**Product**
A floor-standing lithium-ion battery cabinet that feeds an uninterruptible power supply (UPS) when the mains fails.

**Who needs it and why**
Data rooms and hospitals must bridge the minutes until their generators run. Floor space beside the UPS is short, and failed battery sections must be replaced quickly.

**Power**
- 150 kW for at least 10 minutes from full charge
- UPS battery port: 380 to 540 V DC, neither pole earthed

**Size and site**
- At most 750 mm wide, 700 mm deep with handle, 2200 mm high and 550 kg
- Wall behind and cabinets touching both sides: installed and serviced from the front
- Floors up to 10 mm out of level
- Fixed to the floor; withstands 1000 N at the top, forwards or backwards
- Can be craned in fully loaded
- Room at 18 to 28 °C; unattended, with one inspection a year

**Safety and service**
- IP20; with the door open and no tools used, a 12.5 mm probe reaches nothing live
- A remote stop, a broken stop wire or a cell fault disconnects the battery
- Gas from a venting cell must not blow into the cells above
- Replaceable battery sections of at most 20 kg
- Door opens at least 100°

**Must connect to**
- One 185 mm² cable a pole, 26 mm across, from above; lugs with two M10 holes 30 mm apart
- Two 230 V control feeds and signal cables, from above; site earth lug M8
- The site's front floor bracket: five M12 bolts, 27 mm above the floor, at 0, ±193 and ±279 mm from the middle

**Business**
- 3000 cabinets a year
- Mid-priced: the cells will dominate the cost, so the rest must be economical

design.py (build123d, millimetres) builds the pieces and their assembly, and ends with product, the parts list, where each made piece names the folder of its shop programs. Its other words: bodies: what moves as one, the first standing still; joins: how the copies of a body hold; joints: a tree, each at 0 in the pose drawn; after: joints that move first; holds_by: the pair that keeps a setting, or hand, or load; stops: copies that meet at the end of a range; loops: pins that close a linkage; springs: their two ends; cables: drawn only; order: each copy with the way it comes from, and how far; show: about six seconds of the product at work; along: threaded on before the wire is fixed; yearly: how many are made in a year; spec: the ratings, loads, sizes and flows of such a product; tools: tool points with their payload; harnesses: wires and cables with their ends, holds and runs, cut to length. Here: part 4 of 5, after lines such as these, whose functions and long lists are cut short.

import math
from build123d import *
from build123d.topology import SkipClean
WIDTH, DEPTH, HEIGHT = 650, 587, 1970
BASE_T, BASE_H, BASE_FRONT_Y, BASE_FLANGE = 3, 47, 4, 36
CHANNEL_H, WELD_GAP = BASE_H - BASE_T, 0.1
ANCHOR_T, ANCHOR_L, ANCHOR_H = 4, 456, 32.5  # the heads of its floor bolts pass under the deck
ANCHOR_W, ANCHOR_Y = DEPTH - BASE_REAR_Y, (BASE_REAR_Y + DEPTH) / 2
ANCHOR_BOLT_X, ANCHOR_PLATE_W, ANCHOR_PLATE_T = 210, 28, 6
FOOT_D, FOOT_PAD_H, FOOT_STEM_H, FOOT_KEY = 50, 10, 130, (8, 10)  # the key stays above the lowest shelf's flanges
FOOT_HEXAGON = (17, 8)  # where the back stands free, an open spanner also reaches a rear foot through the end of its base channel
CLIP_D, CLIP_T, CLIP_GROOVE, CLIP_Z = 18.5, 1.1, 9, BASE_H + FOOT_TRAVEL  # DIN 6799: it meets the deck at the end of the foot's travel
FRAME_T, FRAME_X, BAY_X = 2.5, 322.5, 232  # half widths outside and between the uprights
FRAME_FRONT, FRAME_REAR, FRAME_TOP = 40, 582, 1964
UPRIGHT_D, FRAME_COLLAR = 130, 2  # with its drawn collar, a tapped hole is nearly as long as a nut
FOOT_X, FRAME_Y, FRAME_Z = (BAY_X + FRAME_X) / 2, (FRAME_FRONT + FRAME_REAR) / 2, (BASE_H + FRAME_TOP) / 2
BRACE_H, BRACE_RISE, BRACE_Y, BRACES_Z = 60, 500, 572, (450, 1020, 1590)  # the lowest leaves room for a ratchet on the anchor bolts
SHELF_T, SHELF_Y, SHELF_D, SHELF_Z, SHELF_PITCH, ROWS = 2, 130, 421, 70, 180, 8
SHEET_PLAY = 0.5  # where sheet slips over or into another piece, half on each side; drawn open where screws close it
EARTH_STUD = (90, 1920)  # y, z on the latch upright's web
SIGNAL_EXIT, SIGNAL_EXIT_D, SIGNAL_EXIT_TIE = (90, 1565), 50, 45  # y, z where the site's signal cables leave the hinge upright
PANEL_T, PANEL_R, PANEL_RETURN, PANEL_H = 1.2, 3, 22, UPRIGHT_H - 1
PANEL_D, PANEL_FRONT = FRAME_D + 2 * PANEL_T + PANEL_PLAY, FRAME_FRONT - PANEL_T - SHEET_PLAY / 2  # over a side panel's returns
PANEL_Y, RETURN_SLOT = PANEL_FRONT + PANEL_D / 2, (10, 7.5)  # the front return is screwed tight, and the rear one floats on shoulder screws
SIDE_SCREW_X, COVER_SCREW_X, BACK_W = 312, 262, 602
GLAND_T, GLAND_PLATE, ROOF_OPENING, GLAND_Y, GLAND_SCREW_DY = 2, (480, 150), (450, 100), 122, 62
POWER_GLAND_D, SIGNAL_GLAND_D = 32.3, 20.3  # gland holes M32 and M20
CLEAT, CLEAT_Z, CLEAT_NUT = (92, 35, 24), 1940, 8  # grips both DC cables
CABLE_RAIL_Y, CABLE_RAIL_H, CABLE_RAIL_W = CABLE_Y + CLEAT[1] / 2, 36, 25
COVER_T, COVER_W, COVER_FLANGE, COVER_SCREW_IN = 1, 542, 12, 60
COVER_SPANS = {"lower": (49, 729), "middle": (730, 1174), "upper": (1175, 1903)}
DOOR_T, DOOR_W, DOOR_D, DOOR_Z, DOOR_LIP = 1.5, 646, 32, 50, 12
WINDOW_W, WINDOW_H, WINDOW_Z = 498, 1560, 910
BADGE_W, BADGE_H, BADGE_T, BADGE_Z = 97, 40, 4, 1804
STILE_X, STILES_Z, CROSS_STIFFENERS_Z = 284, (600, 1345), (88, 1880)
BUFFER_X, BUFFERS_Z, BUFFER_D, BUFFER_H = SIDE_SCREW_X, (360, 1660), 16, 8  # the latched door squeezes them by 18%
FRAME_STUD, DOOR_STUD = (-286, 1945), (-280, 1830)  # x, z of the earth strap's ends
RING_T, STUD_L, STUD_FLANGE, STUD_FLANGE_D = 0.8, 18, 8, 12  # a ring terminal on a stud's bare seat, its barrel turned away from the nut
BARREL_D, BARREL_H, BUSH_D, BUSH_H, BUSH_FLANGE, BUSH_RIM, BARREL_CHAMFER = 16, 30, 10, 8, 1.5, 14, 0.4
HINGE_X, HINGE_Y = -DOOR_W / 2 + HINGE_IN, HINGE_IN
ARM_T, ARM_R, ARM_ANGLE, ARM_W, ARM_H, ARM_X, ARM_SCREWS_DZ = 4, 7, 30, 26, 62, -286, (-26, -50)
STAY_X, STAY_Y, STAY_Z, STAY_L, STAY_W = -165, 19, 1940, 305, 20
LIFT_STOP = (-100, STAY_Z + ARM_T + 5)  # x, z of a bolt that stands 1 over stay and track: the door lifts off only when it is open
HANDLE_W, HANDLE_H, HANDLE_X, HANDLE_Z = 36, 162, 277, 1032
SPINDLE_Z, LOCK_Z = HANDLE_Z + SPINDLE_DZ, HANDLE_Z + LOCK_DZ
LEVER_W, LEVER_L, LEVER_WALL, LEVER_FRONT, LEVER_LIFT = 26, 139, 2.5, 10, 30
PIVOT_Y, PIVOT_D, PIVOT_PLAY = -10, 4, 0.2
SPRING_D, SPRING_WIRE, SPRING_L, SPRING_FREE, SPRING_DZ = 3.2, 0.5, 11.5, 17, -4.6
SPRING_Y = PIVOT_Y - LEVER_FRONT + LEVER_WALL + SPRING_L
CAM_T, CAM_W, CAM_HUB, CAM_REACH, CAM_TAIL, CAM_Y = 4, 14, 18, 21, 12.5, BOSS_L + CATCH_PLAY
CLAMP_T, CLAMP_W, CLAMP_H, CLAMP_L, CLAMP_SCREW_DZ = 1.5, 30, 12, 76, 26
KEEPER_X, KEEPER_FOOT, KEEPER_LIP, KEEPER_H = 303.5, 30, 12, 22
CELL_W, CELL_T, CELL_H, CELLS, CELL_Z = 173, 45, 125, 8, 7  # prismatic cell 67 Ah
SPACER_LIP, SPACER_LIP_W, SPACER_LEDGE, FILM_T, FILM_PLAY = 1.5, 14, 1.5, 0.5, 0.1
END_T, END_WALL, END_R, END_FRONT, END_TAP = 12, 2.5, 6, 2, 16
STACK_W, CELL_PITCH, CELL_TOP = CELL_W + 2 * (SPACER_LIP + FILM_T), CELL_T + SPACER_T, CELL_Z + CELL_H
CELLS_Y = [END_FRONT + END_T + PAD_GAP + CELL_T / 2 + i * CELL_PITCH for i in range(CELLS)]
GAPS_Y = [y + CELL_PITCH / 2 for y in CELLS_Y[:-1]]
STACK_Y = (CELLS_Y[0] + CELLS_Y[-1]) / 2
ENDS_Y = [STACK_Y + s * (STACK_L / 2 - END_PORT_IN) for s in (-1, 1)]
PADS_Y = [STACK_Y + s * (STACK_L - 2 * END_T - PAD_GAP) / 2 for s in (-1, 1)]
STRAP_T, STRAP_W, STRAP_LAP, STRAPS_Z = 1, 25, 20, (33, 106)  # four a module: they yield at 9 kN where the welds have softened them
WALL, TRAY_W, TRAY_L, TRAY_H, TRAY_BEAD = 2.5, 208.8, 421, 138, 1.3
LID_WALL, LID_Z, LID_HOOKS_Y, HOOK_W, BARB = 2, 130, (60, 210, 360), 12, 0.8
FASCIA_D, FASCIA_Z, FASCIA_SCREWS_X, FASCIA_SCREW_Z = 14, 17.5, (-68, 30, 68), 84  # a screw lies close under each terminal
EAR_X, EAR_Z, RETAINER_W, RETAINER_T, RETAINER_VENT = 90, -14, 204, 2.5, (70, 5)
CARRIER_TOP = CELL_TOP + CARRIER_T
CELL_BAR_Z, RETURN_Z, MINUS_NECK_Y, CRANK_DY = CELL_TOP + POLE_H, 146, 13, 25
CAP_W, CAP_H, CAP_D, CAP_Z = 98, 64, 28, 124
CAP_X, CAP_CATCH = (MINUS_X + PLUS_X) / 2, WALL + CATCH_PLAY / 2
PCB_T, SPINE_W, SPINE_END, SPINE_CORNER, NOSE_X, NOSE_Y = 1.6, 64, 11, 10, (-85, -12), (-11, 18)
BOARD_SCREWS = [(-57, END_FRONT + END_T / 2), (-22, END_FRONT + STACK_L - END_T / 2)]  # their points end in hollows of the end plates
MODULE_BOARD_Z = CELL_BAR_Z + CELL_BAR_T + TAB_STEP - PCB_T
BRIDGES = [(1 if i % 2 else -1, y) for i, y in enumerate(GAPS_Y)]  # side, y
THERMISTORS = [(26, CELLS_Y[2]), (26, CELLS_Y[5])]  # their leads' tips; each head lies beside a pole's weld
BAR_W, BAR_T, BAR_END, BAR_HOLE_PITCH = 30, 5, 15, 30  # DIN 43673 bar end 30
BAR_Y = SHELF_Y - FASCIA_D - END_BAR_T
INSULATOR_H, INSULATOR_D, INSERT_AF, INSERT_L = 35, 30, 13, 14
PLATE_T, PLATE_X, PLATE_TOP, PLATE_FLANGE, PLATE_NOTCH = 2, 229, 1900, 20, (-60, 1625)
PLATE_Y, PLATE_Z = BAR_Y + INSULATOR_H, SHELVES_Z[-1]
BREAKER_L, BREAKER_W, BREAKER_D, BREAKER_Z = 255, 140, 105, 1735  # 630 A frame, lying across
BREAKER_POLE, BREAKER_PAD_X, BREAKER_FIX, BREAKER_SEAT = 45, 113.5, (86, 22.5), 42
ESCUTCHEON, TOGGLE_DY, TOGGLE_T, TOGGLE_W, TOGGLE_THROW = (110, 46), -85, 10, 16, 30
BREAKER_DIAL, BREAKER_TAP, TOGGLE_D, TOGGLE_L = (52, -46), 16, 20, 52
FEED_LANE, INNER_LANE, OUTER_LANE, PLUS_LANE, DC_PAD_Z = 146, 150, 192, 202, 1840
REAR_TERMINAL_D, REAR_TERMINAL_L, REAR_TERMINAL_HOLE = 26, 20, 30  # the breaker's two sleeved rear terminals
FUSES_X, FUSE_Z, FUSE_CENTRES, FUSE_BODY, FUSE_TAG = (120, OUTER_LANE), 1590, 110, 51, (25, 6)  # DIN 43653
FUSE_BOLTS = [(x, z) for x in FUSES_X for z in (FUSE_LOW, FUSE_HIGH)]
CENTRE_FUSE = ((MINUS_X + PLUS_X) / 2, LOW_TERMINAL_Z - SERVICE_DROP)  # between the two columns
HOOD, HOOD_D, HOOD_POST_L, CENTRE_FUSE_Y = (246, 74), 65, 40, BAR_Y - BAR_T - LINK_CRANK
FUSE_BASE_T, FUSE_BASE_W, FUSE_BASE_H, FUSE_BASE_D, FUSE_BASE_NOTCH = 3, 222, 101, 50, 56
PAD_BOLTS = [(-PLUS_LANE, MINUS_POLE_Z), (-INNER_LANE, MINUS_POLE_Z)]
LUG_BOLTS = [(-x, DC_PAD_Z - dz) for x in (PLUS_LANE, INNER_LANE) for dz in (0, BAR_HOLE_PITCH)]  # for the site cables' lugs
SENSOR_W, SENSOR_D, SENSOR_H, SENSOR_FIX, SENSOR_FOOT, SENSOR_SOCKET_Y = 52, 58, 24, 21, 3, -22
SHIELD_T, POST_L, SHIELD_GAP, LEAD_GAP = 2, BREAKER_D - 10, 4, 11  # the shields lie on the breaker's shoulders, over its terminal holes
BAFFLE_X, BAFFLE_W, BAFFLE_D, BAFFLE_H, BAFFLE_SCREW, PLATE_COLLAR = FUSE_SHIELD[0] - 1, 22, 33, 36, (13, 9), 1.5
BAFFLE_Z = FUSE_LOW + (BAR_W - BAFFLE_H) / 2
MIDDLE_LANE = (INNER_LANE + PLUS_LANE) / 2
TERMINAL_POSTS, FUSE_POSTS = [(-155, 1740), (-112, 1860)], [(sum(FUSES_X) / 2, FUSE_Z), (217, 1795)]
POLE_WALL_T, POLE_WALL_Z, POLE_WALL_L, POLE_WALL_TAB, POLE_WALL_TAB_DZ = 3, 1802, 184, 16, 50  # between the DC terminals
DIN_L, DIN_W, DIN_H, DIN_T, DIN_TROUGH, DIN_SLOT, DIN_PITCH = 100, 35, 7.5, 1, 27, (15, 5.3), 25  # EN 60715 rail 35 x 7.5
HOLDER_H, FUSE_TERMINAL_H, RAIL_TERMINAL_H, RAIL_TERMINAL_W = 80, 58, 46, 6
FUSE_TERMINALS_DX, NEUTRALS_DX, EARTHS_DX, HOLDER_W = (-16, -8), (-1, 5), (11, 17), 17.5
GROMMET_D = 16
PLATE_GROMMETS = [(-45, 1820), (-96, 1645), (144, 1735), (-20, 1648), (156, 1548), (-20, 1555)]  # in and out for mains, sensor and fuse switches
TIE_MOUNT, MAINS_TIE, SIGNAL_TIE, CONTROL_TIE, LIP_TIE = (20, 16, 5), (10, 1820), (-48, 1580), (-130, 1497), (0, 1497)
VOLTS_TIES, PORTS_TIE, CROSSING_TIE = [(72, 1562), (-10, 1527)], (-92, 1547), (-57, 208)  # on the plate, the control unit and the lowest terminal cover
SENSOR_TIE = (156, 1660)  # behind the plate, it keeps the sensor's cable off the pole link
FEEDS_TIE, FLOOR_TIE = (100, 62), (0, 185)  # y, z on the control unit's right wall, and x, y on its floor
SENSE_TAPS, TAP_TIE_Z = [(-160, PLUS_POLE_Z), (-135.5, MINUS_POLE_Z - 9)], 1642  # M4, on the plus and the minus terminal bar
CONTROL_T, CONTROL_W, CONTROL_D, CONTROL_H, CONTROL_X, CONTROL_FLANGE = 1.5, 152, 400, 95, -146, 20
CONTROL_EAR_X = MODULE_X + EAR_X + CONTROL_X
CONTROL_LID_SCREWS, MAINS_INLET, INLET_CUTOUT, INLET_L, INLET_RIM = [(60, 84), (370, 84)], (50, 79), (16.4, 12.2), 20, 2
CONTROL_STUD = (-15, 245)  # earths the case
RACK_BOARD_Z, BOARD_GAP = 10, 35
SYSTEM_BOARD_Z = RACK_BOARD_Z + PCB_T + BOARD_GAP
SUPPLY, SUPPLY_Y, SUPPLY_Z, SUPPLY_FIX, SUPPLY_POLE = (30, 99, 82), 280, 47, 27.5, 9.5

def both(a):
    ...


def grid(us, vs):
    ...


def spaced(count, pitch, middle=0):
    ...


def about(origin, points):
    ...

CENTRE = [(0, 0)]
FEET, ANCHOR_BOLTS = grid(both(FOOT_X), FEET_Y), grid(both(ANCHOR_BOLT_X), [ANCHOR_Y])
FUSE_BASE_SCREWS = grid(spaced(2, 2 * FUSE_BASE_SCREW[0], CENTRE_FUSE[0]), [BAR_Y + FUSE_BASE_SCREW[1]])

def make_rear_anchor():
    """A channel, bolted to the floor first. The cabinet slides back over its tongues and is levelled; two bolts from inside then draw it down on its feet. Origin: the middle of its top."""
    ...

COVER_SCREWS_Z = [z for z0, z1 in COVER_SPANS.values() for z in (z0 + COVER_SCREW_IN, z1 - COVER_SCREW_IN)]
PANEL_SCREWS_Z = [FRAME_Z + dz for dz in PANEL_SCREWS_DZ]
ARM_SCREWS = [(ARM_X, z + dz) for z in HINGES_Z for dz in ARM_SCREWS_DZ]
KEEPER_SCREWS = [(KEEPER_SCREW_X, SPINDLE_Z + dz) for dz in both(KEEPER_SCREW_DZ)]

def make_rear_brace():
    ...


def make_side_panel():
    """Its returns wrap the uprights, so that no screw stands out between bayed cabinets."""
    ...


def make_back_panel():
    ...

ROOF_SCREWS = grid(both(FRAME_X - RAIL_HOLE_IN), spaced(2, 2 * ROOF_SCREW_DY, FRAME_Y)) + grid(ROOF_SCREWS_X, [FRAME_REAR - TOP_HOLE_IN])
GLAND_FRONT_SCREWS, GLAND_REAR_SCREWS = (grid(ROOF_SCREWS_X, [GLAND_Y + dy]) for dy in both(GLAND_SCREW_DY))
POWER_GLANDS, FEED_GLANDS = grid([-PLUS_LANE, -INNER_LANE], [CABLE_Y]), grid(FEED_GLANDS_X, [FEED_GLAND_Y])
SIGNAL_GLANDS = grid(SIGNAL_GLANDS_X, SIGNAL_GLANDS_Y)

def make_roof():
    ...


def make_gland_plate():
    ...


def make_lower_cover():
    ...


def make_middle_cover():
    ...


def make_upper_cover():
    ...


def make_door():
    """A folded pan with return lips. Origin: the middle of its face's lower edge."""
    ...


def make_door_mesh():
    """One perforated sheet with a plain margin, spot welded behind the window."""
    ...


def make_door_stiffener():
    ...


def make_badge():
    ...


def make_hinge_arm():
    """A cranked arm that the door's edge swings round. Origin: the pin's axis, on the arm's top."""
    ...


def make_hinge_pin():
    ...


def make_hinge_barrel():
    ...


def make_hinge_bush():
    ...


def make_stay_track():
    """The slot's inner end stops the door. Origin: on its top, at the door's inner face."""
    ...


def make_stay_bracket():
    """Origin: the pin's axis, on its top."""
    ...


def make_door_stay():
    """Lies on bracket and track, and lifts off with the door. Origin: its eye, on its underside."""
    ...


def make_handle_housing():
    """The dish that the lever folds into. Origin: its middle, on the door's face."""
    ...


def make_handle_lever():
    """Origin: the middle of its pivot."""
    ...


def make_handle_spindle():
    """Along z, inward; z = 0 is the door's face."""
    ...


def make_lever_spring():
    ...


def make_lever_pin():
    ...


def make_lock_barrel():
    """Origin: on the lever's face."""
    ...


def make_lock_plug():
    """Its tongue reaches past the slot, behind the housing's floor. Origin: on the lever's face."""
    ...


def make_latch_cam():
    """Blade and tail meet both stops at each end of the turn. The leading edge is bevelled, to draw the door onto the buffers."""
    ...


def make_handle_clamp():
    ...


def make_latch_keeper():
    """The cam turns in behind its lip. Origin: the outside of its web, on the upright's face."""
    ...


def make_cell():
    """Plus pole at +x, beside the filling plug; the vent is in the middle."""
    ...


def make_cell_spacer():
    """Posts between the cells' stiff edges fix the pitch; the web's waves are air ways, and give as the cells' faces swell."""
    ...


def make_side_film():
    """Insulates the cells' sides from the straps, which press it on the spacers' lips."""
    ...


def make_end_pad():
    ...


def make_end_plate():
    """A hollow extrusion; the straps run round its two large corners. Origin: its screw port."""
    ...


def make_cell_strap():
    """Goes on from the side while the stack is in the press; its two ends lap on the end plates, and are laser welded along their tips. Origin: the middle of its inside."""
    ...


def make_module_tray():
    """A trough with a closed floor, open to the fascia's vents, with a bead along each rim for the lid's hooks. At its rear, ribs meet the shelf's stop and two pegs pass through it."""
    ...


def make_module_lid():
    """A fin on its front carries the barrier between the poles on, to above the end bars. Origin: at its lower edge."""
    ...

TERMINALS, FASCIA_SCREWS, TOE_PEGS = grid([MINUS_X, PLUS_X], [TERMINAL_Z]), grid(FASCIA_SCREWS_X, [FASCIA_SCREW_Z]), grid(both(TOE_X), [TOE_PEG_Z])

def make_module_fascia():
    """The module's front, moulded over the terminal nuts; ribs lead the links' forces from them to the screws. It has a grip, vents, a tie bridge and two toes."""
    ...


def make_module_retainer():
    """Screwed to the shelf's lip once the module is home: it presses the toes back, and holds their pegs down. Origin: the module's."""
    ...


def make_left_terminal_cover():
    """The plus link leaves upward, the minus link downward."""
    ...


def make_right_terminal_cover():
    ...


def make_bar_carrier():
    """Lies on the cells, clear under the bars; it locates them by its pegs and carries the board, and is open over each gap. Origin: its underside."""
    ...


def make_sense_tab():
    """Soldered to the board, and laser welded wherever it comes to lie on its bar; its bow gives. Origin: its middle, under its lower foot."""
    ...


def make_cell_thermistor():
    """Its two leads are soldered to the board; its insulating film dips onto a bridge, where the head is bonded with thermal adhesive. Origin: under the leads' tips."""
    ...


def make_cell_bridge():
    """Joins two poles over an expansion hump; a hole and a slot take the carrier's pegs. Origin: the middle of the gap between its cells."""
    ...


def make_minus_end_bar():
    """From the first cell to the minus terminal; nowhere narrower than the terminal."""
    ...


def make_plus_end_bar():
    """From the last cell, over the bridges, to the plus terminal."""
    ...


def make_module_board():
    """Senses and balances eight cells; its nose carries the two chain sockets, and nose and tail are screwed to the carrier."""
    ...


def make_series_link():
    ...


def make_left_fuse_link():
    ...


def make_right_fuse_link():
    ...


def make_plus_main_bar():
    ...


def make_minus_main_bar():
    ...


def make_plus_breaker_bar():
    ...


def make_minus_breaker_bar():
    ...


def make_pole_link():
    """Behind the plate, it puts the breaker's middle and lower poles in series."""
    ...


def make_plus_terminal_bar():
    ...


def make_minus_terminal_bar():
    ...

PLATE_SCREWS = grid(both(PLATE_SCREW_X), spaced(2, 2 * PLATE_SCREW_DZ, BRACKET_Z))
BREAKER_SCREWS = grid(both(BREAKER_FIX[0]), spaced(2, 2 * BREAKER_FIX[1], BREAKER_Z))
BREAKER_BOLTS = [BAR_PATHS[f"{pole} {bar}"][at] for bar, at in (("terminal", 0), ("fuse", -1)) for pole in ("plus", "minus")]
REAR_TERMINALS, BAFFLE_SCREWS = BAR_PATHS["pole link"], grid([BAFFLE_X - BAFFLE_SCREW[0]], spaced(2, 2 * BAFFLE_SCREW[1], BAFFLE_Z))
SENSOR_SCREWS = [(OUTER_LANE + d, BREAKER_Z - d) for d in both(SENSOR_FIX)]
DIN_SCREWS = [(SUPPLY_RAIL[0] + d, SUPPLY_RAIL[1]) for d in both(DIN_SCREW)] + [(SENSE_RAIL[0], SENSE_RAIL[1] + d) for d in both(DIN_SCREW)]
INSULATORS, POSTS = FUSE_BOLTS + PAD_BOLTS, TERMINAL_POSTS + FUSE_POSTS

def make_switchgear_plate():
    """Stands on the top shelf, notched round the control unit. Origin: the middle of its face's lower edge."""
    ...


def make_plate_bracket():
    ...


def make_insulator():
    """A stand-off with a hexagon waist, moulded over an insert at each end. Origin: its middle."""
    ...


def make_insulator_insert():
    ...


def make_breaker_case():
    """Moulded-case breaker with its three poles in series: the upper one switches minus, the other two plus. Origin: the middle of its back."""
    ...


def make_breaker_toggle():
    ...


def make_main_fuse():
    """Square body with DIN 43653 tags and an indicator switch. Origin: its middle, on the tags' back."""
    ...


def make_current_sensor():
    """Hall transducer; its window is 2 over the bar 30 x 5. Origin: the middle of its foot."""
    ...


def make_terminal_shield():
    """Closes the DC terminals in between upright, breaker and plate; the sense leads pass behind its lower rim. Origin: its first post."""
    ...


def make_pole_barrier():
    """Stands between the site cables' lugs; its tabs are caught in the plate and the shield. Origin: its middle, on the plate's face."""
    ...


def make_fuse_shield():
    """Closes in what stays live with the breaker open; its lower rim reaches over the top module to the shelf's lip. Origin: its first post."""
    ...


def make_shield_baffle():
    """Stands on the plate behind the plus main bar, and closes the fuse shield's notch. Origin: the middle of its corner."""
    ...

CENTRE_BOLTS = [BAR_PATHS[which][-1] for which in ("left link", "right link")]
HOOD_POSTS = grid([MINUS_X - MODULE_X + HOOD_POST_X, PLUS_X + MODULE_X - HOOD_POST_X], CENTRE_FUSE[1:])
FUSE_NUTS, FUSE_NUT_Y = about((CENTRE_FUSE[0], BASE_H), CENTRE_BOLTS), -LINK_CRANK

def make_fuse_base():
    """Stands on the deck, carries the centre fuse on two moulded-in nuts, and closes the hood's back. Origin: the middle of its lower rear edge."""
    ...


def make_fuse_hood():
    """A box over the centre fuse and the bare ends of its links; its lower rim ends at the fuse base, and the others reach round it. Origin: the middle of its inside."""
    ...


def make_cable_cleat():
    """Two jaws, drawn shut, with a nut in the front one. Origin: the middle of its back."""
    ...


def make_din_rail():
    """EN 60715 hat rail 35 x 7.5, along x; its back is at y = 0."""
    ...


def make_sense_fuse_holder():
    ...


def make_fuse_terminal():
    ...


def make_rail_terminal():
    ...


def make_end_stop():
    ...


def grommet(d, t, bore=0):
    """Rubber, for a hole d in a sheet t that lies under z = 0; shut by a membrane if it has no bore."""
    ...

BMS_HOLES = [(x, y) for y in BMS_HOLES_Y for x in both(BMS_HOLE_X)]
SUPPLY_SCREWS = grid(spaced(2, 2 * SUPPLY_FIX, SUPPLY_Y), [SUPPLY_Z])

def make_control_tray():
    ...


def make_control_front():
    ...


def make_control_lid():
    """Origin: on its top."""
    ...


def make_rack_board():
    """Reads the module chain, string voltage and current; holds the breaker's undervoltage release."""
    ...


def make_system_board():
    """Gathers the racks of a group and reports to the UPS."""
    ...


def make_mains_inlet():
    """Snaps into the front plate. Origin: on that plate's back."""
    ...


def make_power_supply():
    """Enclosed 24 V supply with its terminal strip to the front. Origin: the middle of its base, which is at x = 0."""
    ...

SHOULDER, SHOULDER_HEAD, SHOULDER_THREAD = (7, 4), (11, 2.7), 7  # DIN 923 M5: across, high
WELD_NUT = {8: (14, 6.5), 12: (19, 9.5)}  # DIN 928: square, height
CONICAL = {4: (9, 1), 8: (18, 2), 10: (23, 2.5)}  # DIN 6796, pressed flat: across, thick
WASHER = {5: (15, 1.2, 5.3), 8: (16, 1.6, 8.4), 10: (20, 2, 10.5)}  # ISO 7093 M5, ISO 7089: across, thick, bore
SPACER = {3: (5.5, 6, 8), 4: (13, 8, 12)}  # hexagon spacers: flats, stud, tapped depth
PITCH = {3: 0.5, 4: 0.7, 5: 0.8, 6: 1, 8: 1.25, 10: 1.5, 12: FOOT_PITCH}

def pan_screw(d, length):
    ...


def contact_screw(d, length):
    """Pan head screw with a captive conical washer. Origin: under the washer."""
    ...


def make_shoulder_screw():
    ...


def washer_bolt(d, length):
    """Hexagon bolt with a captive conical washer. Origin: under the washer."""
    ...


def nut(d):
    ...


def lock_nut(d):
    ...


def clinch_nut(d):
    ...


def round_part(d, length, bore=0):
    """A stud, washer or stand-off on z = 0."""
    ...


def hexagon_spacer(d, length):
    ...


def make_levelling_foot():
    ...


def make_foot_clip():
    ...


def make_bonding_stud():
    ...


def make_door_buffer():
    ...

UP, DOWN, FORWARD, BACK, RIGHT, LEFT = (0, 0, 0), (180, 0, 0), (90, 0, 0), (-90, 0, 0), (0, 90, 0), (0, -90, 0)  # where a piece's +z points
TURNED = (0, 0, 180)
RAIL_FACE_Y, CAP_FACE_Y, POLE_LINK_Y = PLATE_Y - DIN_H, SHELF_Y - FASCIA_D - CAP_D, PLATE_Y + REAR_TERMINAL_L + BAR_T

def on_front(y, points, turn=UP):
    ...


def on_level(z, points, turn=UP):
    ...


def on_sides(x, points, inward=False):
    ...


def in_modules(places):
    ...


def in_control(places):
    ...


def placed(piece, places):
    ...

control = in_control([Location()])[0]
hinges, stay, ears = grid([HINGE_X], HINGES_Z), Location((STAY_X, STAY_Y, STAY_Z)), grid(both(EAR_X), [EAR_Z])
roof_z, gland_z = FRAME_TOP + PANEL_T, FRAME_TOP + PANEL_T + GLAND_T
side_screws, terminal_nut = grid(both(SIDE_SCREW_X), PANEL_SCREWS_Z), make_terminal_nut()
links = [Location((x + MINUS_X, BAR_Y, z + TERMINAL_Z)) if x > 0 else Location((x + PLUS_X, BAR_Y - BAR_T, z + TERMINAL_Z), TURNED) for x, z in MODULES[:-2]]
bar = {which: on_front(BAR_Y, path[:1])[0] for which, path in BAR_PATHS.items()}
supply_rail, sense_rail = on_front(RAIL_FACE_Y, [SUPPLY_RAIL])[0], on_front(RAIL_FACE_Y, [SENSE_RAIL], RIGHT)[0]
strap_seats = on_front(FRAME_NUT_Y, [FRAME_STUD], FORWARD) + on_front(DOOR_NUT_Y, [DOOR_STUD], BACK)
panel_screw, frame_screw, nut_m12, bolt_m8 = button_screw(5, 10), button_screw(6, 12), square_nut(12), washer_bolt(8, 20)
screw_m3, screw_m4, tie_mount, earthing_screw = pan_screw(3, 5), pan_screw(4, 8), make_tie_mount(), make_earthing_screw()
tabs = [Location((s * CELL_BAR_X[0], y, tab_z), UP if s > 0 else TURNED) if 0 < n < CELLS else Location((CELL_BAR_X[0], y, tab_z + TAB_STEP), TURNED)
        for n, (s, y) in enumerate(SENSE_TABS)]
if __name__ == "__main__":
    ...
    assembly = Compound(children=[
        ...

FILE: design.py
        *placed(make_rear_brace(), [Location((0, BRACE_Y, z), (0, 0, 180 * i)) for i, z in enumerate(BRACES_Z)]),  # Rear brace
        *placed(make_plate_bracket(), [Location((math.copysign(BAY_X, x), PLATE_Y + PLATE_T, z), (0, 180 * (x < 0), 0)) for x, z in PLATE_SCREWS]),  # Plate bracket
        *placed(clinch_nut(6), on_front(FRAME_FRONT + FRAME_T, ARM_SCREWS, BACK) + on_front(PLATE_Y + PLATE_T + FRAME_T, PLATE_SCREWS, BACK)),  # Clinch nut M6
        # feet, anchor, earthing
        *placed(make_levelling_foot(), on_level(0, FEET)),  # Levelling foot
        *placed(make_foot_clip(), [Location((x, y, CLIP_Z), TURNED if x > 0 else UP) for x, y in FEET]),  # Foot clip
        Location((0, ANCHOR_Y, ANCHOR_H)) * make_rear_anchor(),  # Rear anchor-1
        *placed(washer_bolt(8, 50), on_level(BASE_H + ANCHOR_PLATE_T, ANCHOR_BOLTS)),  # Anchor bolt
        Location((BAY_X + FRAME_T, *EARTH_STUD), LEFT) * round_part(8, 20),  # Earth stud-1
        Location((BAY_X, *EARTH_STUD), LEFT) * round_part(*WASHER[8]),  # Earth washer-1
        Location((BAY_X - WASHER[8][1], *EARTH_STUD), LEFT) * lock_nut(8),  # Earth nut-1
        *placed(make_bonding_stud(), on_front(FRAME_FRONT, [FRAME_STUD], FORWARD)),  # Bonding stud
        *placed(make_bonding_stud(), on_front(DOOR_T, [DOOR_STUD], BACK)),  # Door earth stud
        *placed(lock_nut(6), [seat * Rot(0, 0, 30) for seat in strap_seats]),  # Bonding nut
        # panels
        *placed(make_side_panel(), [Location((s * WIDTH / 2, PANEL_Y, FRAME_Z), (0, 0, s * 90)) for s in (-1, 1)]),  # Side panel
        Location((0, FRAME_REAR, FRAME_Z)) * make_back_panel(),  # Back panel-1
        *placed(earthing_screw, on_front(PANEL_FRONT, side_screws, FORWARD)),  # Panel screw
        *placed(earthing_screw, on_front(FRAME_REAR + PANEL_T, grid(both(COVER_SCREW_X), PANEL_SCREWS_Z), BACK)),  # Panel screw
        *placed(make_shoulder_screw(), on_front(FRAME_REAR, side_screws, BACK)),  # Shoulder screw
        Location((0, FRAME_Y, FRAME_TOP)) * make_roof(),  # Roof-1
        Location((0, GLAND_Y, roof_z)) * make_gland_plate(),  # Gland plate-1
        *placed(earthing_screw, on_level(roof_z, ROOF_SCREWS) + on_level(gland_z, GLAND_FRONT_SCREWS + GLAND_REAR_SCREWS)),  # Roof screw
        *placed(clinch_nut(5), on_level(FRAME_TOP, GLAND_REAR_SCREWS, DOWN) + on_front(PLATE_Y + PLATE_T, BREAKER_SCREWS, BACK)),  # Clinch nut M5
        *placed(clinch_nut(5), on_level(CHANNEL_H, FUSE_BASE_SCREWS, DOWN)),  # Clinch nut M5
        *placed(grommet(POWER_GLAND_D, GLAND_T), on_level(gland_z, POWER_GLANDS)),  # Power grommet
        *placed(grommet(SIGNAL_GLAND_D, GLAND_T), on_level(gland_z, FEED_GLANDS)),  # Feed grommet
        *placed(grommet(SIGNAL_GLAND_D, PANEL_T), on_level(roof_z, SIGNAL_GLANDS)),  # Signal grommet
        Location((-BAY_X, *SIGNAL_EXIT), RIGHT) * grommet(SIGNAL_EXIT_D, FRAME_T, 42),  # Duct grommet-1
        Location((-MIDDLE_LANE, CABLE_RAIL_Y, CLEAT_Z)) * make_cable_cleat(),  # Cable cleat-1
        Location((-MIDDLE_LANE, CABLE_RAIL_Y + FRAME_T, CLEAT_Z), BACK) * washer_bolt(8, 40),  # Cleat bolt-1
        Location((0, FRAME_FRONT, COVER_SPANS["lower"][0])) * make_lower_cover(),  # Lower cover-1
        Location((0, FRAME_FRONT, COVER_SPANS["middle"][0])) * make_middle_cover(),  # Middle cover-1
        Location((0, FRAME_FRONT, COVER_SPANS["upper"][0])) * make_upper_cover(),  # Upper cover-1

        *placed(earthing_screw, on_front(FRAME_FRONT - COVER_T, grid(both(COVER_SCREW_X), COVER_SCREWS_Z), FORWARD)),  # Cover screw
        # hinges, stay and keeper
        *placed(make_hinge_arm(), on_front(HINGE_Y, hinges)),  # Hinge arm
        *placed(make_hinge_pin(), on_front(HINGE_Y, hinges) + [stay, stay * Location((STAY_L, 0, 0), DOWN)]),  # Hinge pin
        stay * make_stay_bracket(),  # Stay bracket-1
        stay * make_door_stay(),  # Door stay-1
        Location((0, DOOR_T, STAY_Z)) * make_stay_track(),  # Stay track-1
        *placed(washer_bolt(8, 30), on_front(FRAME_FRONT + FRAME_T + WELD_NUT[8][1], [LIFT_STOP], BACK)),  # Lift stop bolt
        *placed(frame_screw, on_front(FRAME_FRONT - ARM_T, ARM_SCREWS, FORWARD)),  # Hinge screw
        Location((KEEPER_X, FRAME_FRONT, SPINDLE_Z)) * make_latch_keeper(),  # Latch keeper-1
        *placed(panel_screw, on_front(FRAME_FRONT - FRAME_T, KEEPER_SCREWS, FORWARD)),  # Keeper screw
        *placed(make_door_buffer(), on_front(PANEL_FRONT, grid([BUFFER_X], BUFFERS_Z), BACK)),  # Door buffer
        # door
        Location((0, 0, DOOR_Z)) * make_door(),  # Door-1
        Location((0, DOOR_T, WINDOW_Z)) * make_door_mesh(),  # Door mesh-1
        *placed(make_door_stiffener(), on_front(DOOR_T, grid(both(STILE_X), STILES_Z)) + on_front(DOOR_T, grid([0], CROSS_STIFFENERS_Z), RIGHT)),  # Door stiffener
        *placed(make_hinge_barrel(), on_front(HINGE_Y, about((0, -BUSH_FLANGE), hinges))),  # Hinge barrel
        *placed(make_hinge_bush(), on_front(HINGE_Y, hinges)),  # Hinge bush
        Location((0, 0, BADGE_Z), FORWARD) * make_badge(),  # Badge-1
        Location((HANDLE_X, 0, HANDLE_Z)) * make_handle_housing(),  # Handle housing-1
        Location((HANDLE_X, DOOR_T + CLAMP_H, HANDLE_Z)) * make_handle_clamp(),  # Handle clamp-1
        *placed(pan_screw(4.2, 13), on_front(DOOR_T + CLAMP_H, grid([HANDLE_X], spaced(2, 2 * CLAMP_SCREW_DZ, HANDLE_Z)), BACK)),  # Clamp screw
        Location((HANDLE_X, 0, SPINDLE_Z), BACK) * make_handle_spindle(),  # Handle spindle-1
        Location((HANDLE_X, PIVOT_Y, SPINDLE_Z)) * make_handle_lever(),  # Handle lever-1
        Location((HANDLE_X + 1 - LEVER_W / 2, PIVOT_Y, SPINDLE_Z), RIGHT) * make_lever_pin(),  # Lever pin-1
        Location((HANDLE_X, SPRING_Y, SPINDLE_Z + SPRING_DZ), FORWARD) * make_lever_spring(),  # Lever spring-1
        Location((HANDLE_X, PIVOT_Y - LEVER_FRONT, LOCK_Z)) * make_lock_barrel(),  # Lock barrel-1
        Location((HANDLE_X, PIVOT_Y - LEVER_FRONT, LOCK_Z)) * make_lock_plug(),  # Lock plug-1
        Location((HANDLE_X, CAM_Y, SPINDLE_Z)) * make_latch_cam(),  # Latch cam-1
        Location((HANDLE_X, CAM_Y + CAM_T, SPINDLE_Z), BACK) * round_part(*WASHER[5]),  # Cam washer-1
        Location((HANDLE_X, CAM_Y + CAM_T + WASHER[5][1], SPINDLE_Z), BACK) * panel_screw,  # Cam screw-1
        # sixteen modules
        *placed(make_module_tray(), in_modules([Location()])),  # Module tray
        *placed(make_module_fascia(), in_modules([Location()])),  # Module fascia
        *placed(make_module_lid(), in_modules(on_level(LID_Z, CENTRE))),  # Module lid
        *placed(make_cell(), in_modules([Location((0, y, CELL_Z), UP if i % 2 else TURNED) for i, y in enumerate(CELLS_Y)])),  # Cell
        *placed(make_cell_spacer(), in_modules(on_level(CELL_Z, grid([0], GAPS_Y)))),  # Cell spacer
        *placed(make_end_pad(), in_modules(on_level(CELL_Z, grid([0], PADS_Y)))),  # End pad
        *placed(make_end_plate(), in_modules([Location((0, y, CELL_Z), turn) for y, turn in zip(ENDS_Y, (UP, TURNED))])),  # End plate
        *placed(make_side_film(), in_modules(on_level(CELL_Z, grid(both((STACK_W - FILM_T) / 2), [STACK_Y])))),  # Side film
        *placed(make_cell_strap(), in_modules([Location((x, STACK_Y, z), UP if x > 0 else TURNED) for x, z in grid(both(STACK_W / 2), STRAPS_Z)])),  # Cell strap
        *placed(make_bar_carrier(), in_modules(on_level(CELL_TOP, CENTRE))),  # Bar carrier
        *placed(make_cell_bridge(), in_modules([Location((0, y, CELL_BAR_Z), UP if s > 0 else TURNED) for s, y in BRIDGES])),  # Cell bridge
        *placed(make_minus_end_bar(), in_modules(on_level(CELL_BAR_Z, CENTRE))),  # Minus end bar
        *placed(make_plus_end_bar(), in_modules(on_level(CELL_BAR_Z, CENTRE))),  # Plus end bar
        *placed(terminal_nut, in_modules(on_front(-FASCIA_D, TERMINALS, BACK))),  # Terminal nut
        *placed(make_module_board(), in_modules(on_level(MODULE_BOARD_Z, CENTRE))),  # Module board
        *placed(make_sense_tab(), in_modules(tabs)),  # Sense tab
        *placed(make_cell_thermistor(), in_modules(on_level(MODULE_BOARD_Z + PCB_T, THERMISTORS))),  # Cell thermistor
        *placed(pan_screw(2.9, 9.5), in_modules(on_level(MODULE_BOARD_Z + PCB_T, BOARD_SCREWS))),  # Carrier screw
        *placed(pan_screw(5, 16), in_modules(on_level(CELL_Z - WALL, grid([0], ENDS_Y), DOWN) + on_level(CARRIER_TOP + WALL, grid([0], ENDS_Y)))),  # Case screw
        *placed(pan_screw(5, 12), in_modules(on_front(END_FRONT - WALL, FASCIA_SCREWS, FORWARD))),  # Fascia screw
        *placed(make_module_retainer(), in_modules([Location()])),  # Module retainer
        *placed(panel_screw, in_modules(on_front(-RETAINER_T, ears, FORWARD))),  # Module screw
        *placed(bolt_m8, in_modules(on_front(BAR_Y - BAR_T - SHELF_Y, TERMINALS, FORWARD))),  # Terminal bolt
        *placed(make_left_terminal_cover(), in_modules(on_front(-FASCIA_D, [(CAP_X, CAP_Z)]))[::2]),  # Left terminal cover
        *placed(make_right_terminal_cover(), in_modules(on_front(-FASCIA_D, [(CAP_X, CAP_Z)]))[1::2]),  # Right terminal cover
        # the string: down the left column, up the right one
        *placed(make_series_link(), links),  # Series link
        bar["left link"] * make_left_fuse_link(),  # Left fuse link-1
        bar["right link"] * make_right_fuse_link(),  # Right fuse link-1
        bar["plus main"] * make_plus_main_bar(),  # Plus main bar-1
        bar["minus main"] * make_minus_main_bar(),  # Minus main bar-1
        bar["plus fuse"] * make_plus_breaker_bar(),  # Plus breaker bar-1
        bar["minus fuse"] * make_minus_breaker_bar(),  # Minus breaker bar-1
        bar["plus terminal"] * make_plus_terminal_bar(),  # Plus terminal bar-1
        bar["minus terminal"] * make_minus_terminal_bar(),  # Minus terminal bar-1
        *placed(washer_bolt(10, 30), on_front(BAR_Y - BAR_T, LUG_BOLTS, FORWARD)),  # Lug bolt
        *placed(round_part(*WASHER[10]), on_front(BAR_Y, LUG_BOLTS, BACK)),  # Lug washer
        *placed(nut(10), on_front(BAR_Y + WASHER[10][1], LUG_BOLTS, BACK)),  # Lug nut
        # switchgear
        Location((0, PLATE_Y, PLATE_Z)) * make_switchgear_plate(),  # Switchgear plate-1
        *placed(frame_screw, on_front(PLATE_Y, PLATE_SCREWS, FORWARD)),  # Plate screw
        *placed(make_insulator(), on_front(PLATE_Y - INSULATOR_H / 2, INSULATORS, FORWARD)),  # Insulator
        *placed(make_insulator_insert(), on_front(BAR_Y, INSULATORS, FORWARD) + on_front(PLATE_Y, INSULATORS, BACK)),  # Insulator insert
        *placed(washer_bolt(8, 16), on_front(PLATE_Y + PLATE_T, INSULATORS, BACK)),  # Insulator bolt
        *placed(bolt_m8, on_front(BAR_Y - BAR_T, PAD_BOLTS, FORWARD)),  # Bar bolt
        *placed(make_main_fuse(), on_front(BAR_Y - BAR_T, grid(FUSES_X, [FUSE_Z])) + on_front(CENTRE_FUSE_Y, [CENTRE_FUSE], RIGHT)),  # Main fuse
        *placed(washer_bolt(8, 25), on_front(BAR_Y - BAR_T - FUSE_TAG[1], FUSE_BOLTS, FORWARD)),  # Fuse bolt
        *placed(bolt_m8, on_front(CENTRE_FUSE_Y - FUSE_TAG[1], CENTRE_BOLTS, FORWARD)),  # Centre fuse bolt
        Location((CENTRE_FUSE[0], BAR_Y, BASE_H)) * make_fuse_base(),  # Fuse base-1
        *placed(terminal_nut, on_front(BAR_Y + FUSE_NUT_Y, CENTRE_BOLTS, BACK)),  # Fuse nut
        *placed(panel_screw, on_level(BASE_H + FUSE_BASE_T, FUSE_BASE_SCREWS)),  # Fuse base screw
        *placed(hexagon_spacer(4, HOOD_POST_L), on_front(CENTRE_FUSE_Y, HOOD_POSTS, FORWARD)),  # Hood post
        *placed(make_fuse_hood(), on_front(CENTRE_FUSE_Y - HOOD_POST_L, [CENTRE_FUSE])),  # Fuse hood
        Location((0, PLATE_Y, BREAKER_Z)) * make_breaker_case(),  # Breaker case-1
        Location((0, PLATE_Y + TOGGLE_DY, BREAKER_Z), (0, 0, TOGGLE_THROW / 2)) * make_breaker_toggle(),  # Breaker toggle-1
        *placed(pan_screw(5, 50), on_front(PLATE_Y - BREAKER_SEAT, BREAKER_SCREWS, FORWARD)),  # Breaker screw
        *placed(washer_bolt(10, 20), on_front(BAR_Y - BAR_T, BREAKER_BOLTS, FORWARD) + on_front(POLE_LINK_Y, REAR_TERMINALS, BACK)),  # Breaker bolt
        *placed(make_pole_link(), on_front(POLE_LINK_Y, REAR_TERMINALS[:1])),  # Pole link
        Location((OUTER_LANE, PLATE_Y, BREAKER_Z)) * make_current_sensor(),  # Current sensor-1
        *placed(screw_m4, on_front(PLATE_Y - SENSOR_FOOT, SENSOR_SCREWS, FORWARD)),  # Sensor screw
        *placed(hexagon_spacer(4, POST_L), on_front(PLATE_Y, POSTS, FORWARD)),  # Shield post
        Location((-MIDDLE_LANE, PLATE_Y, POLE_WALL_Z)) * make_pole_barrier(),  # Pole barrier-1
        *placed(make_terminal_shield(), on_front(PLATE_Y - POST_L, TERMINAL_POSTS[:1])),  # Terminal shield
        *placed(make_fuse_shield(), on_front(PLATE_Y - POST_L, FUSE_POSTS[:1])),  # Fuse shield
        *placed(screw_m4, on_front(PLATE_Y - POST_L - SHIELD_T, POSTS, FORWARD) + on_front(CENTRE_FUSE_Y - HOOD_POST_L - SHIELD_T, HOOD_POSTS, FORWARD)),  # Shield screw
        Location((BAFFLE_X, PLATE_Y, BAFFLE_Z)) * make_shield_baffle(),  # Shield baffle-1
        *placed(screw_m4, on_front(PLATE_Y - SHIELD_T, BAFFLE_SCREWS, FORWARD)),  # Shield screw
        *placed(make_din_rail(), [rail_face * Pos(0, DIN_H) for rail_face in (supply_rail, sense_rail)]),  # DIN rail
        *placed(screw_m4, on_front(PLATE_Y - DIN_T, DIN_SCREWS, FORWARD)),  # Rail screw
        *placed(make_fuse_terminal(), [supply_rail * Pos(x, 0) for x in FUSE_TERMINALS_DX]),  # Fuse terminal
        *placed(make_rail_terminal(), [supply_rail * Pos(x, 0) for x in NEUTRALS_DX]),  # Rail terminal
        *placed(make_rail_terminal(), [supply_rail * Pos(x, 0) for x in EARTHS_DX]),  # Earth terminal
        *placed(make_sense_fuse_holder(), [sense_rail * Pos(x, 0) for x in spaced(2, HOLDER_W)]),  # Sense fuse holder
        *placed(make_end_stop(), [supply_rail * Pos(x, 0) for x in both(EARTHS_DX[-1] + RAIL_TERMINAL_W)] + [sense_rail * Pos(x, 0) for x in both(HOLDER_W + RAIL_TERMINAL_W / 2)]),  # End stop
        *placed(clinch_nut(4), on_front(PLATE_Y + PLATE_T, SENSOR_SCREWS + DIN_SCREWS + POSTS, BACK)),  # Clinch nut M4
        *placed(grommet(GROMMET_D, PLATE_T, 11), on_front(PLATE_Y, PLATE_GROMMETS, FORWARD)),  # Plate grommet
        *placed(tie_mount, on_front(PLATE_Y, [MAINS_TIE]) + on_front(PLATE_Y, [SIGNAL_TIE], RIGHT)),  # Tie mount
        *placed(tie_mount, on_front(SHELF_Y - CONTROL_T, [CONTROL_TIE]) + on_front(SHELF_Y, [LIP_TIE])),  # Tie mount
        *placed(tie_mount, on_front(PLATE_Y, VOLTS_TIES[:1], RIGHT) + in_control([Location((CONTROL_W / 2 - CONTROL_T, *FEEDS_TIE), (0, 0, -90))])),  # Tie mount
        *placed(tie_mount, on_front(SHELF_Y - CONTROL_T, [PORTS_TIE]) + on_front(CAP_FACE_Y, [CROSSING_TIE]) + in_control(on_level(CONTROL_T, [FLOOR_TIE], BACK))),  # Tie mount
        *placed(tie_mount, on_front(PLATE_Y, [(x, TAP_TIE_Z) for x, _ in SENSE_TAPS], RIGHT) + on_front(PLATE_Y, VOLTS_TIES[1:])),  # Tie mount
        *placed(tie_mount, [place * Rot(*RIGHT) for place in on_front(PLATE_Y + PLATE_T, [SENSOR_TIE], TURNED)]),  # Tie mount
        *placed(contact_screw(4, 8), on_front(BAR_Y - BAR_T - RING_T, SENSE_TAPS, FORWARD)),  # Tap screw
        # control unit
        control * make_control_tray(),  # Control tray-1
        control * make_control_front(),  # Control front-1
        control * Pos(0, 0, CONTROL_H + 2 * CONTROL_T) * make_control_lid(),  # Control lid-1
        *placed(clinch_nut(4), in_control(on_sides(CONTROL_W / 2 - CONTROL_T, CONTROL_LID_SCREWS, inward=True))),  # Clinch nut M4
        *placed(screw_m4, in_control(on_sides((CONTROL_W + SHEET_PLAY) / 2 + CONTROL_T, CONTROL_LID_SCREWS))),  # Lid screw
        control * Pos(*CONTROL_STUD) * round_part(4, 10),  # Control earth stud-1
        control * Pos(*CONTROL_STUD, CONTROL_T + RING_T) * lock_nut(4),  # Control earth nut-1
        *placed(round_part(4.2, RACK_BOARD_Z, 3), in_control(on_level(0, BMS_HOLES))),  # Board standoff
        control * Pos(0, 0, RACK_BOARD_Z) * make_rack_board(),  # Rack board-1
        *placed(hexagon_spacer(3, BOARD_GAP), in_control(on_level(RACK_BOARD_Z + PCB_T, BMS_HOLES[:4]))),  # Board spacer
        control * Pos(0, 0, SYSTEM_BOARD_Z) * make_system_board(),  # System board-1
        *placed(screw_m3, in_control(on_level(SYSTEM_BOARD_Z + PCB_T, BMS_HOLES[:4]) + on_level(RACK_BOARD_Z + PCB_T, BMS_HOLES[4:]))),  # Board screw
        *placed(make_power_supply(), in_control([Location((s * (CONTROL_W / 2 - CONTROL_T), SUPPLY_Y, SUPPLY_Z), (0, 90 + s * 90, 0)) for s in (-1, 1)])),  # Power supply
        *placed(screw_m3, in_control(on_sides(CONTROL_W / 2, SUPPLY_SCREWS))),  # Supply screw
        *placed(make_mains_inlet(), in_control(on_front(0, [MAINS_INLET]))),  # Mains inlet
        *placed(panel_screw, in_control(on_front(-CONTROL_T, grid(both(CONTROL_EAR_X), [EAR_Z]), FORWARD))),  # Control screw
    ])


# ---------------------------------------------------------------- product
WHITE, GREEN, GREY, BLACK = "#e9eaec paint", "#124a2d plastic", "#8d9094 plastic", "black plastic"
SHEET, STEEL, HOUSING = "steel DC01", "mild steel S235", "PC-ABS V0"
ABOVE, BELOW, AHEAD, BEHIND, LEFTWARD, RIGHTWARD = [0, 0, 1], [0, 0, -1], [0, -1, 0], [0, 1, 0], [-1, 0, 0], [1, 0, 0]


def names(piece, count, first=1):
    return [f"{piece}-{n}" for n in range(first, first + count)]


def made(material, finish, *pieces):
    return {name: {"folder": name.lower().replace(" ", "_"), "material": material, "finish": finish} for name in pieces}


def unit(name, material, finish, grams, **more):
    return {"bought": name, "material": material, "finish": finish, "grams": grams, **more}


def thread(d, start, end, male=False):
    return {"male": male, "d": d, "pitch": PITCH[d], "from": list(start), "to": list(end)}


def tapped(d, points, y0, y1):
    return [thread(d, (x, y0, z), (x, y1, z)) for x, z in points]


def upright_threads(hand, points):
    return tapped(5, about((hand * BAY_X, FRAME_Z), points + grid([hand * SIDE_SCREW_X], PANEL_SCREWS_Z)), 0, FRAME_T + FRAME_COLLAR)


def bolt_with_washer(d, length, grams, kind="hexagon bolt"):
    return unit(f"{kind} M{d} x {length}, 8.8, with captive conical washer DIN 6796", "steel", "zinc steel", grams,
                threads=[thread(d, (0, 0, 0), (0, 0, CONICAL[d][1] - length), male=True)])


def weld_nut(d, grams):
    return unit(f"square weld nut DIN 928 M{d}", STEEL, "steel", grams, threads=[thread(d, (0, 0, 0), (0, 0, WELD_NUT[d][1]))])


def spacer_threads(d, length):
    _, stud, tap = SPACER[d]
    return [thread(d, (0, 0, 0), (0, 0, -stud), male=True), thread(d, (0, 0, length), (0, 0, length - tap))]


BREAKER = "moulded-case DC circuit breaker 600 V 500 A 20 kA on three poles in series, with two rear terminals, 24 V 5 W undervoltage release and auxiliary switch"
LOCK = "snap-in wafer cam lock 16 x 13.5, quarter turn"
PIECES = {
    **made(STEEL, WHITE, "Base front", "Base cap", "Base rear", "Base side", "Base deck", "Rear brace", "Lifting plate", "Anchor plate", "Hinge barrel", "Stay bracket"),
    **made(SHEET, WHITE, "Hinge upright", "Latch upright", "Rear upright", "Shelf", "Shelf guide", "Side rail", "Top rail", "Cable rail", "Plate bracket",
           "Side panel", "Back panel", "Roof", "Gland plate", "Lower cover", "Middle cover", "Upper cover", "Door", "Door stiffener", "Stay track"),
    **made(STEEL, "zinc steel", "Rear anchor", "Hinge arm", "Door stay", "Latch cam"),
    **made(SHEET, "zinc steel", "Latch keeper", "Handle clamp"),
    **made(SHEET, "dark grey paint", "Control tray", "Control front", "Control lid"),
    **made("galvanised steel DX51D", "zinc steel", "Switchgear plate", "Module retainer"),
    **made("free-cutting steel 11SMnPb30", "zinc steel", "Hinge pin", "Handle spindle"),
    **{name: {"folder": "terminal_nut", "material": "free-cutting steel 11SMnPb30", "finish": "zinc steel"} for name in ("Terminal nut", "Fuse nut")},
    **made("spring steel", "steel", "Lever spring"),
    **made("acetal (POM)", BLACK, "Hinge bush"),
    **made("PA6-GF30", GREEN, "Handle housing", "Handle lever"),
    **made("ABS", "#dfe0df plastic", "Badge"),
    **made(HOUSING, GREY, "Module tray", "Module fascia", "Module lid"),
    **made(HOUSING, BLACK, "Left terminal cover", "Right terminal cover"),
    **made("PBT-GF30 V0", BLACK, "Bar carrier", "Fuse base"),
    **made("PP V0", BLACK, "Cell spacer"),
    **made("PC V0", BLACK, "Side film"),
    **made("foam", "grey rubber", "End pad"),  # flame-retardant silicone foam
    **made("aluminium 6063-T6", "aluminium", "End plate"),
    **made("aluminium 5052-H32", "aluminium", "Cell strap"),
    **made("aluminium 1350", "aluminium", "Cell bridge"),
    **made("aluminium 1350", "nickel", "Minus end bar", "Plus end bar"),  # bare where they are welded
    **made("nickel alloy 200", "nickel", "Sense tab"),
    **made("FR4", "green plastic", "Module board", "Rack board", "System board"),
    **made("copper ETP", "dark grey plastic", "Series link", "Left fuse link", "Right fuse link", "Plus main bar", "Minus main bar",
           "Plus breaker bar", "Minus breaker bar", "Pole link"),  # epoxy coated between tinned pads
    **made("copper ETP", "tin", "Plus terminal bar", "Minus terminal bar"),
    **made("BMC", "#8c2a1c plastic", "Insulator"),
    **made("brass C360", "brass", "Insulator insert"),
    **made("PC V0", "clear", "Terminal shield", "Fuse shield", "Shield baffle", "Fuse hood"),
    **made("GPO-3 laminate", "#a3281e plastic", "Pole barrier"),
    "Door mesh": unit("perforated sheet DIN 24041 Qg 10-12, 1 thick, levelled, 522 x 1584 with plain margins", SHEET, WHITE, 2300),  # coated with the door
    "Cell": unit("prismatic lithium-ion cell 3.8 V 67 Ah, 173 x 45 x 125, sleeved", "aluminium", "#27408b plastic", 1880),
    "Cell thermistor": unit("insulated film NTC thermistor 10k, 25 x 3.8 x 0.5", "PET", "#c8842a plastic", 0.1),
    "Breaker case": unit(BREAKER, "BMC", "dark grey plastic", 6000,
                         threads=tapped(10, about((0, BREAKER_Z), BREAKER_BOLTS), -INSULATOR_H, BREAKER_TAP - INSULATOR_H)
                         + tapped(10, about((0, BREAKER_Z), REAR_TERMINALS), REAR_TERMINAL_L, REAR_TERMINAL_L - BREAKER_TAP)),
    "Breaker toggle": unit(BREAKER, "PA6-GF30", BLACK, 25),
    "Main fuse": unit("square-body fuse DIN 43653, 110 mm, 700 V DC 500 A, with indicator switch", "ceramic", "#e6e1d3 plastic", 490),
    "Current sensor": unit("Hall current sensor 600 A, 5 V 0.1 W", "PBT-GF30", "blue plastic", 180),
    "Power supply": unit("enclosed power supply 230 V to 24 V 50 W", "aluminium", "aluminium", 230,
                         threads=[thread(3, (0, y, 0), (5, y, 0)) for y in both(SUPPLY_FIX)]),
    "DIN rail": unit("hat rail EN 60715 35 x 7.5, slotted, 100 long", "steel", "zinc steel", 35),
    "Sense fuse holder": unit("rail fuse holder with fuse 10x38, 1000 V DC 1 A", "PA6", "white plastic", 65),
    "Fuse terminal": unit("rail fuse terminal with fuse 5x20, 250 V 2 A", "PA6", BLACK, 18),
    "Rail terminal": unit("rail terminal 4 mm2", "PA6", "grey plastic", 9),
    "Earth terminal": unit("rail earth terminal 4 mm2", "PA6", "#9db52c plastic", 13),

    "Tie mount": unit("self-adhesive cable tie mount 20 x 16", "PA6", "white plastic", 1),
    "End stop": unit("snap-on end stop for hat rail", "PA6", "grey plastic", 4),
    **{name: unit(f"insulating spacer 13 x {length} with brass stud and brass insert M4", "PA6-GF30", BLACK, grams, threads=spacer_threads(4, length))
       for name, length, grams in (("Shield post", POST_L, 23), ("Hood post", HOOD_POST_L, 11))},
    "Board spacer": unit("hexagon spacer M3 x 35, male and female", "brass", "nickel", 7, threads=spacer_threads(3, BOARD_GAP)),
    "Lock barrel": unit(LOCK, "zinc", "#3c5a4a paint", 14),
    "Lock plug": unit(LOCK, "zinc", "blackened steel", 11),
    "Levelling foot": unit("captive levelling foot M12 x 120 with two hexagons, pad 50", "steel", "zinc steel", 220,
                           threads=[thread(12, (0, 0, FOOT_PAD_H + FOOT_HEXAGON[1]), (0, 0, FOOT_STEM_H), male=True)]),
    "Power grommet": unit("membrane grommet M32", "rubber EPDM", "grey rubber", 4),
    **{name: unit("membrane grommet M20", "rubber EPDM", "grey rubber", 2) for name in ("Feed grommet", "Signal grommet")},
    "Duct grommet": unit("open grommet 50 x 42 for 2.5 mm sheet", "rubber EPDM", "black rubber", 4),
    "Cable cleat": unit("twin cable cleat for 2 x 24 to 28, with captive steel nut M8", "PA6-GF30", BLACK, 70,
                        threads=[thread(8, (0, CLEAT_NUT - CLEAT[1], 0), (0, -CLEAT[1], 0))]),
    **{name: unit("flanged button head screw M5 x 10, serrated under the head for earthing", "steel", "zinc steel", 2.5, threads=[thread(5, (0, 0, 0), (0, 0, -10), male=True)])
       for name in ("Panel screw", "Roof screw", "Cover screw")},
    "Shoulder screw": unit("pan head screw with shoulder DIN 923 M5 x 4", "steel", "zinc steel", 4, threads=[thread(5, (0, 0, 0), (0, 0, -SHOULDER_THREAD), male=True)]),
    "Plate grommet": unit("open grommet 16 x 11 for 2 mm sheet", "rubber EPDM", "black rubber", 1),
    "Mains inlet": unit("snap-in panel socket Mini-Fit 2x3, 600 V 9 A", "PA6", "white plastic", 4),
    **{name: unit("weld-on earthing boss 12 x 8 with stud M6 x 10", STEEL, "copper", 9, threads=[thread(6, (0, 0, STUD_FLANGE), (0, 0, STUD_L), male=True)])
       for name in ("Bonding stud", "Door earth stud")},
    "Lever pin": unit("spring pin ISO 8752 4 x 24", "spring steel", "blackened steel", 1.5),
    "Cam washer": unit("large washer 5.3 x 15 x 1.2", "steel", "zinc steel", 1.5),
    "Cam screw": unit("button head screw M5 x 10 with locking patch", "steel", "zinc steel", 2.2, threads=[thread(5, (0, 0, 0), (0, 0, -10), male=True)]),
    "Weld nut M12": weld_nut(12, 19), "Weld nut M8": weld_nut(8, 8),
    **{name: bolt_with_washer(8, 20, 16) for name in ("Terminal bolt", "Bar bolt", "Centre fuse bolt")}, "Anchor bolt": bolt_with_washer(8, 50, 27),
    "Insulator bolt": bolt_with_washer(8, 16, 15), "Fuse bolt": bolt_with_washer(8, 25, 18), "Breaker bolt": bolt_with_washer(10, 20, 29),
    "Lug bolt": bolt_with_washer(10, 30, 34), "Lift stop bolt": bolt_with_washer(8, 30, 20), "Cleat bolt": bolt_with_washer(8, 40, 23),
    "Tap screw": bolt_with_washer(4, 8, 2.1, "pan head screw"),
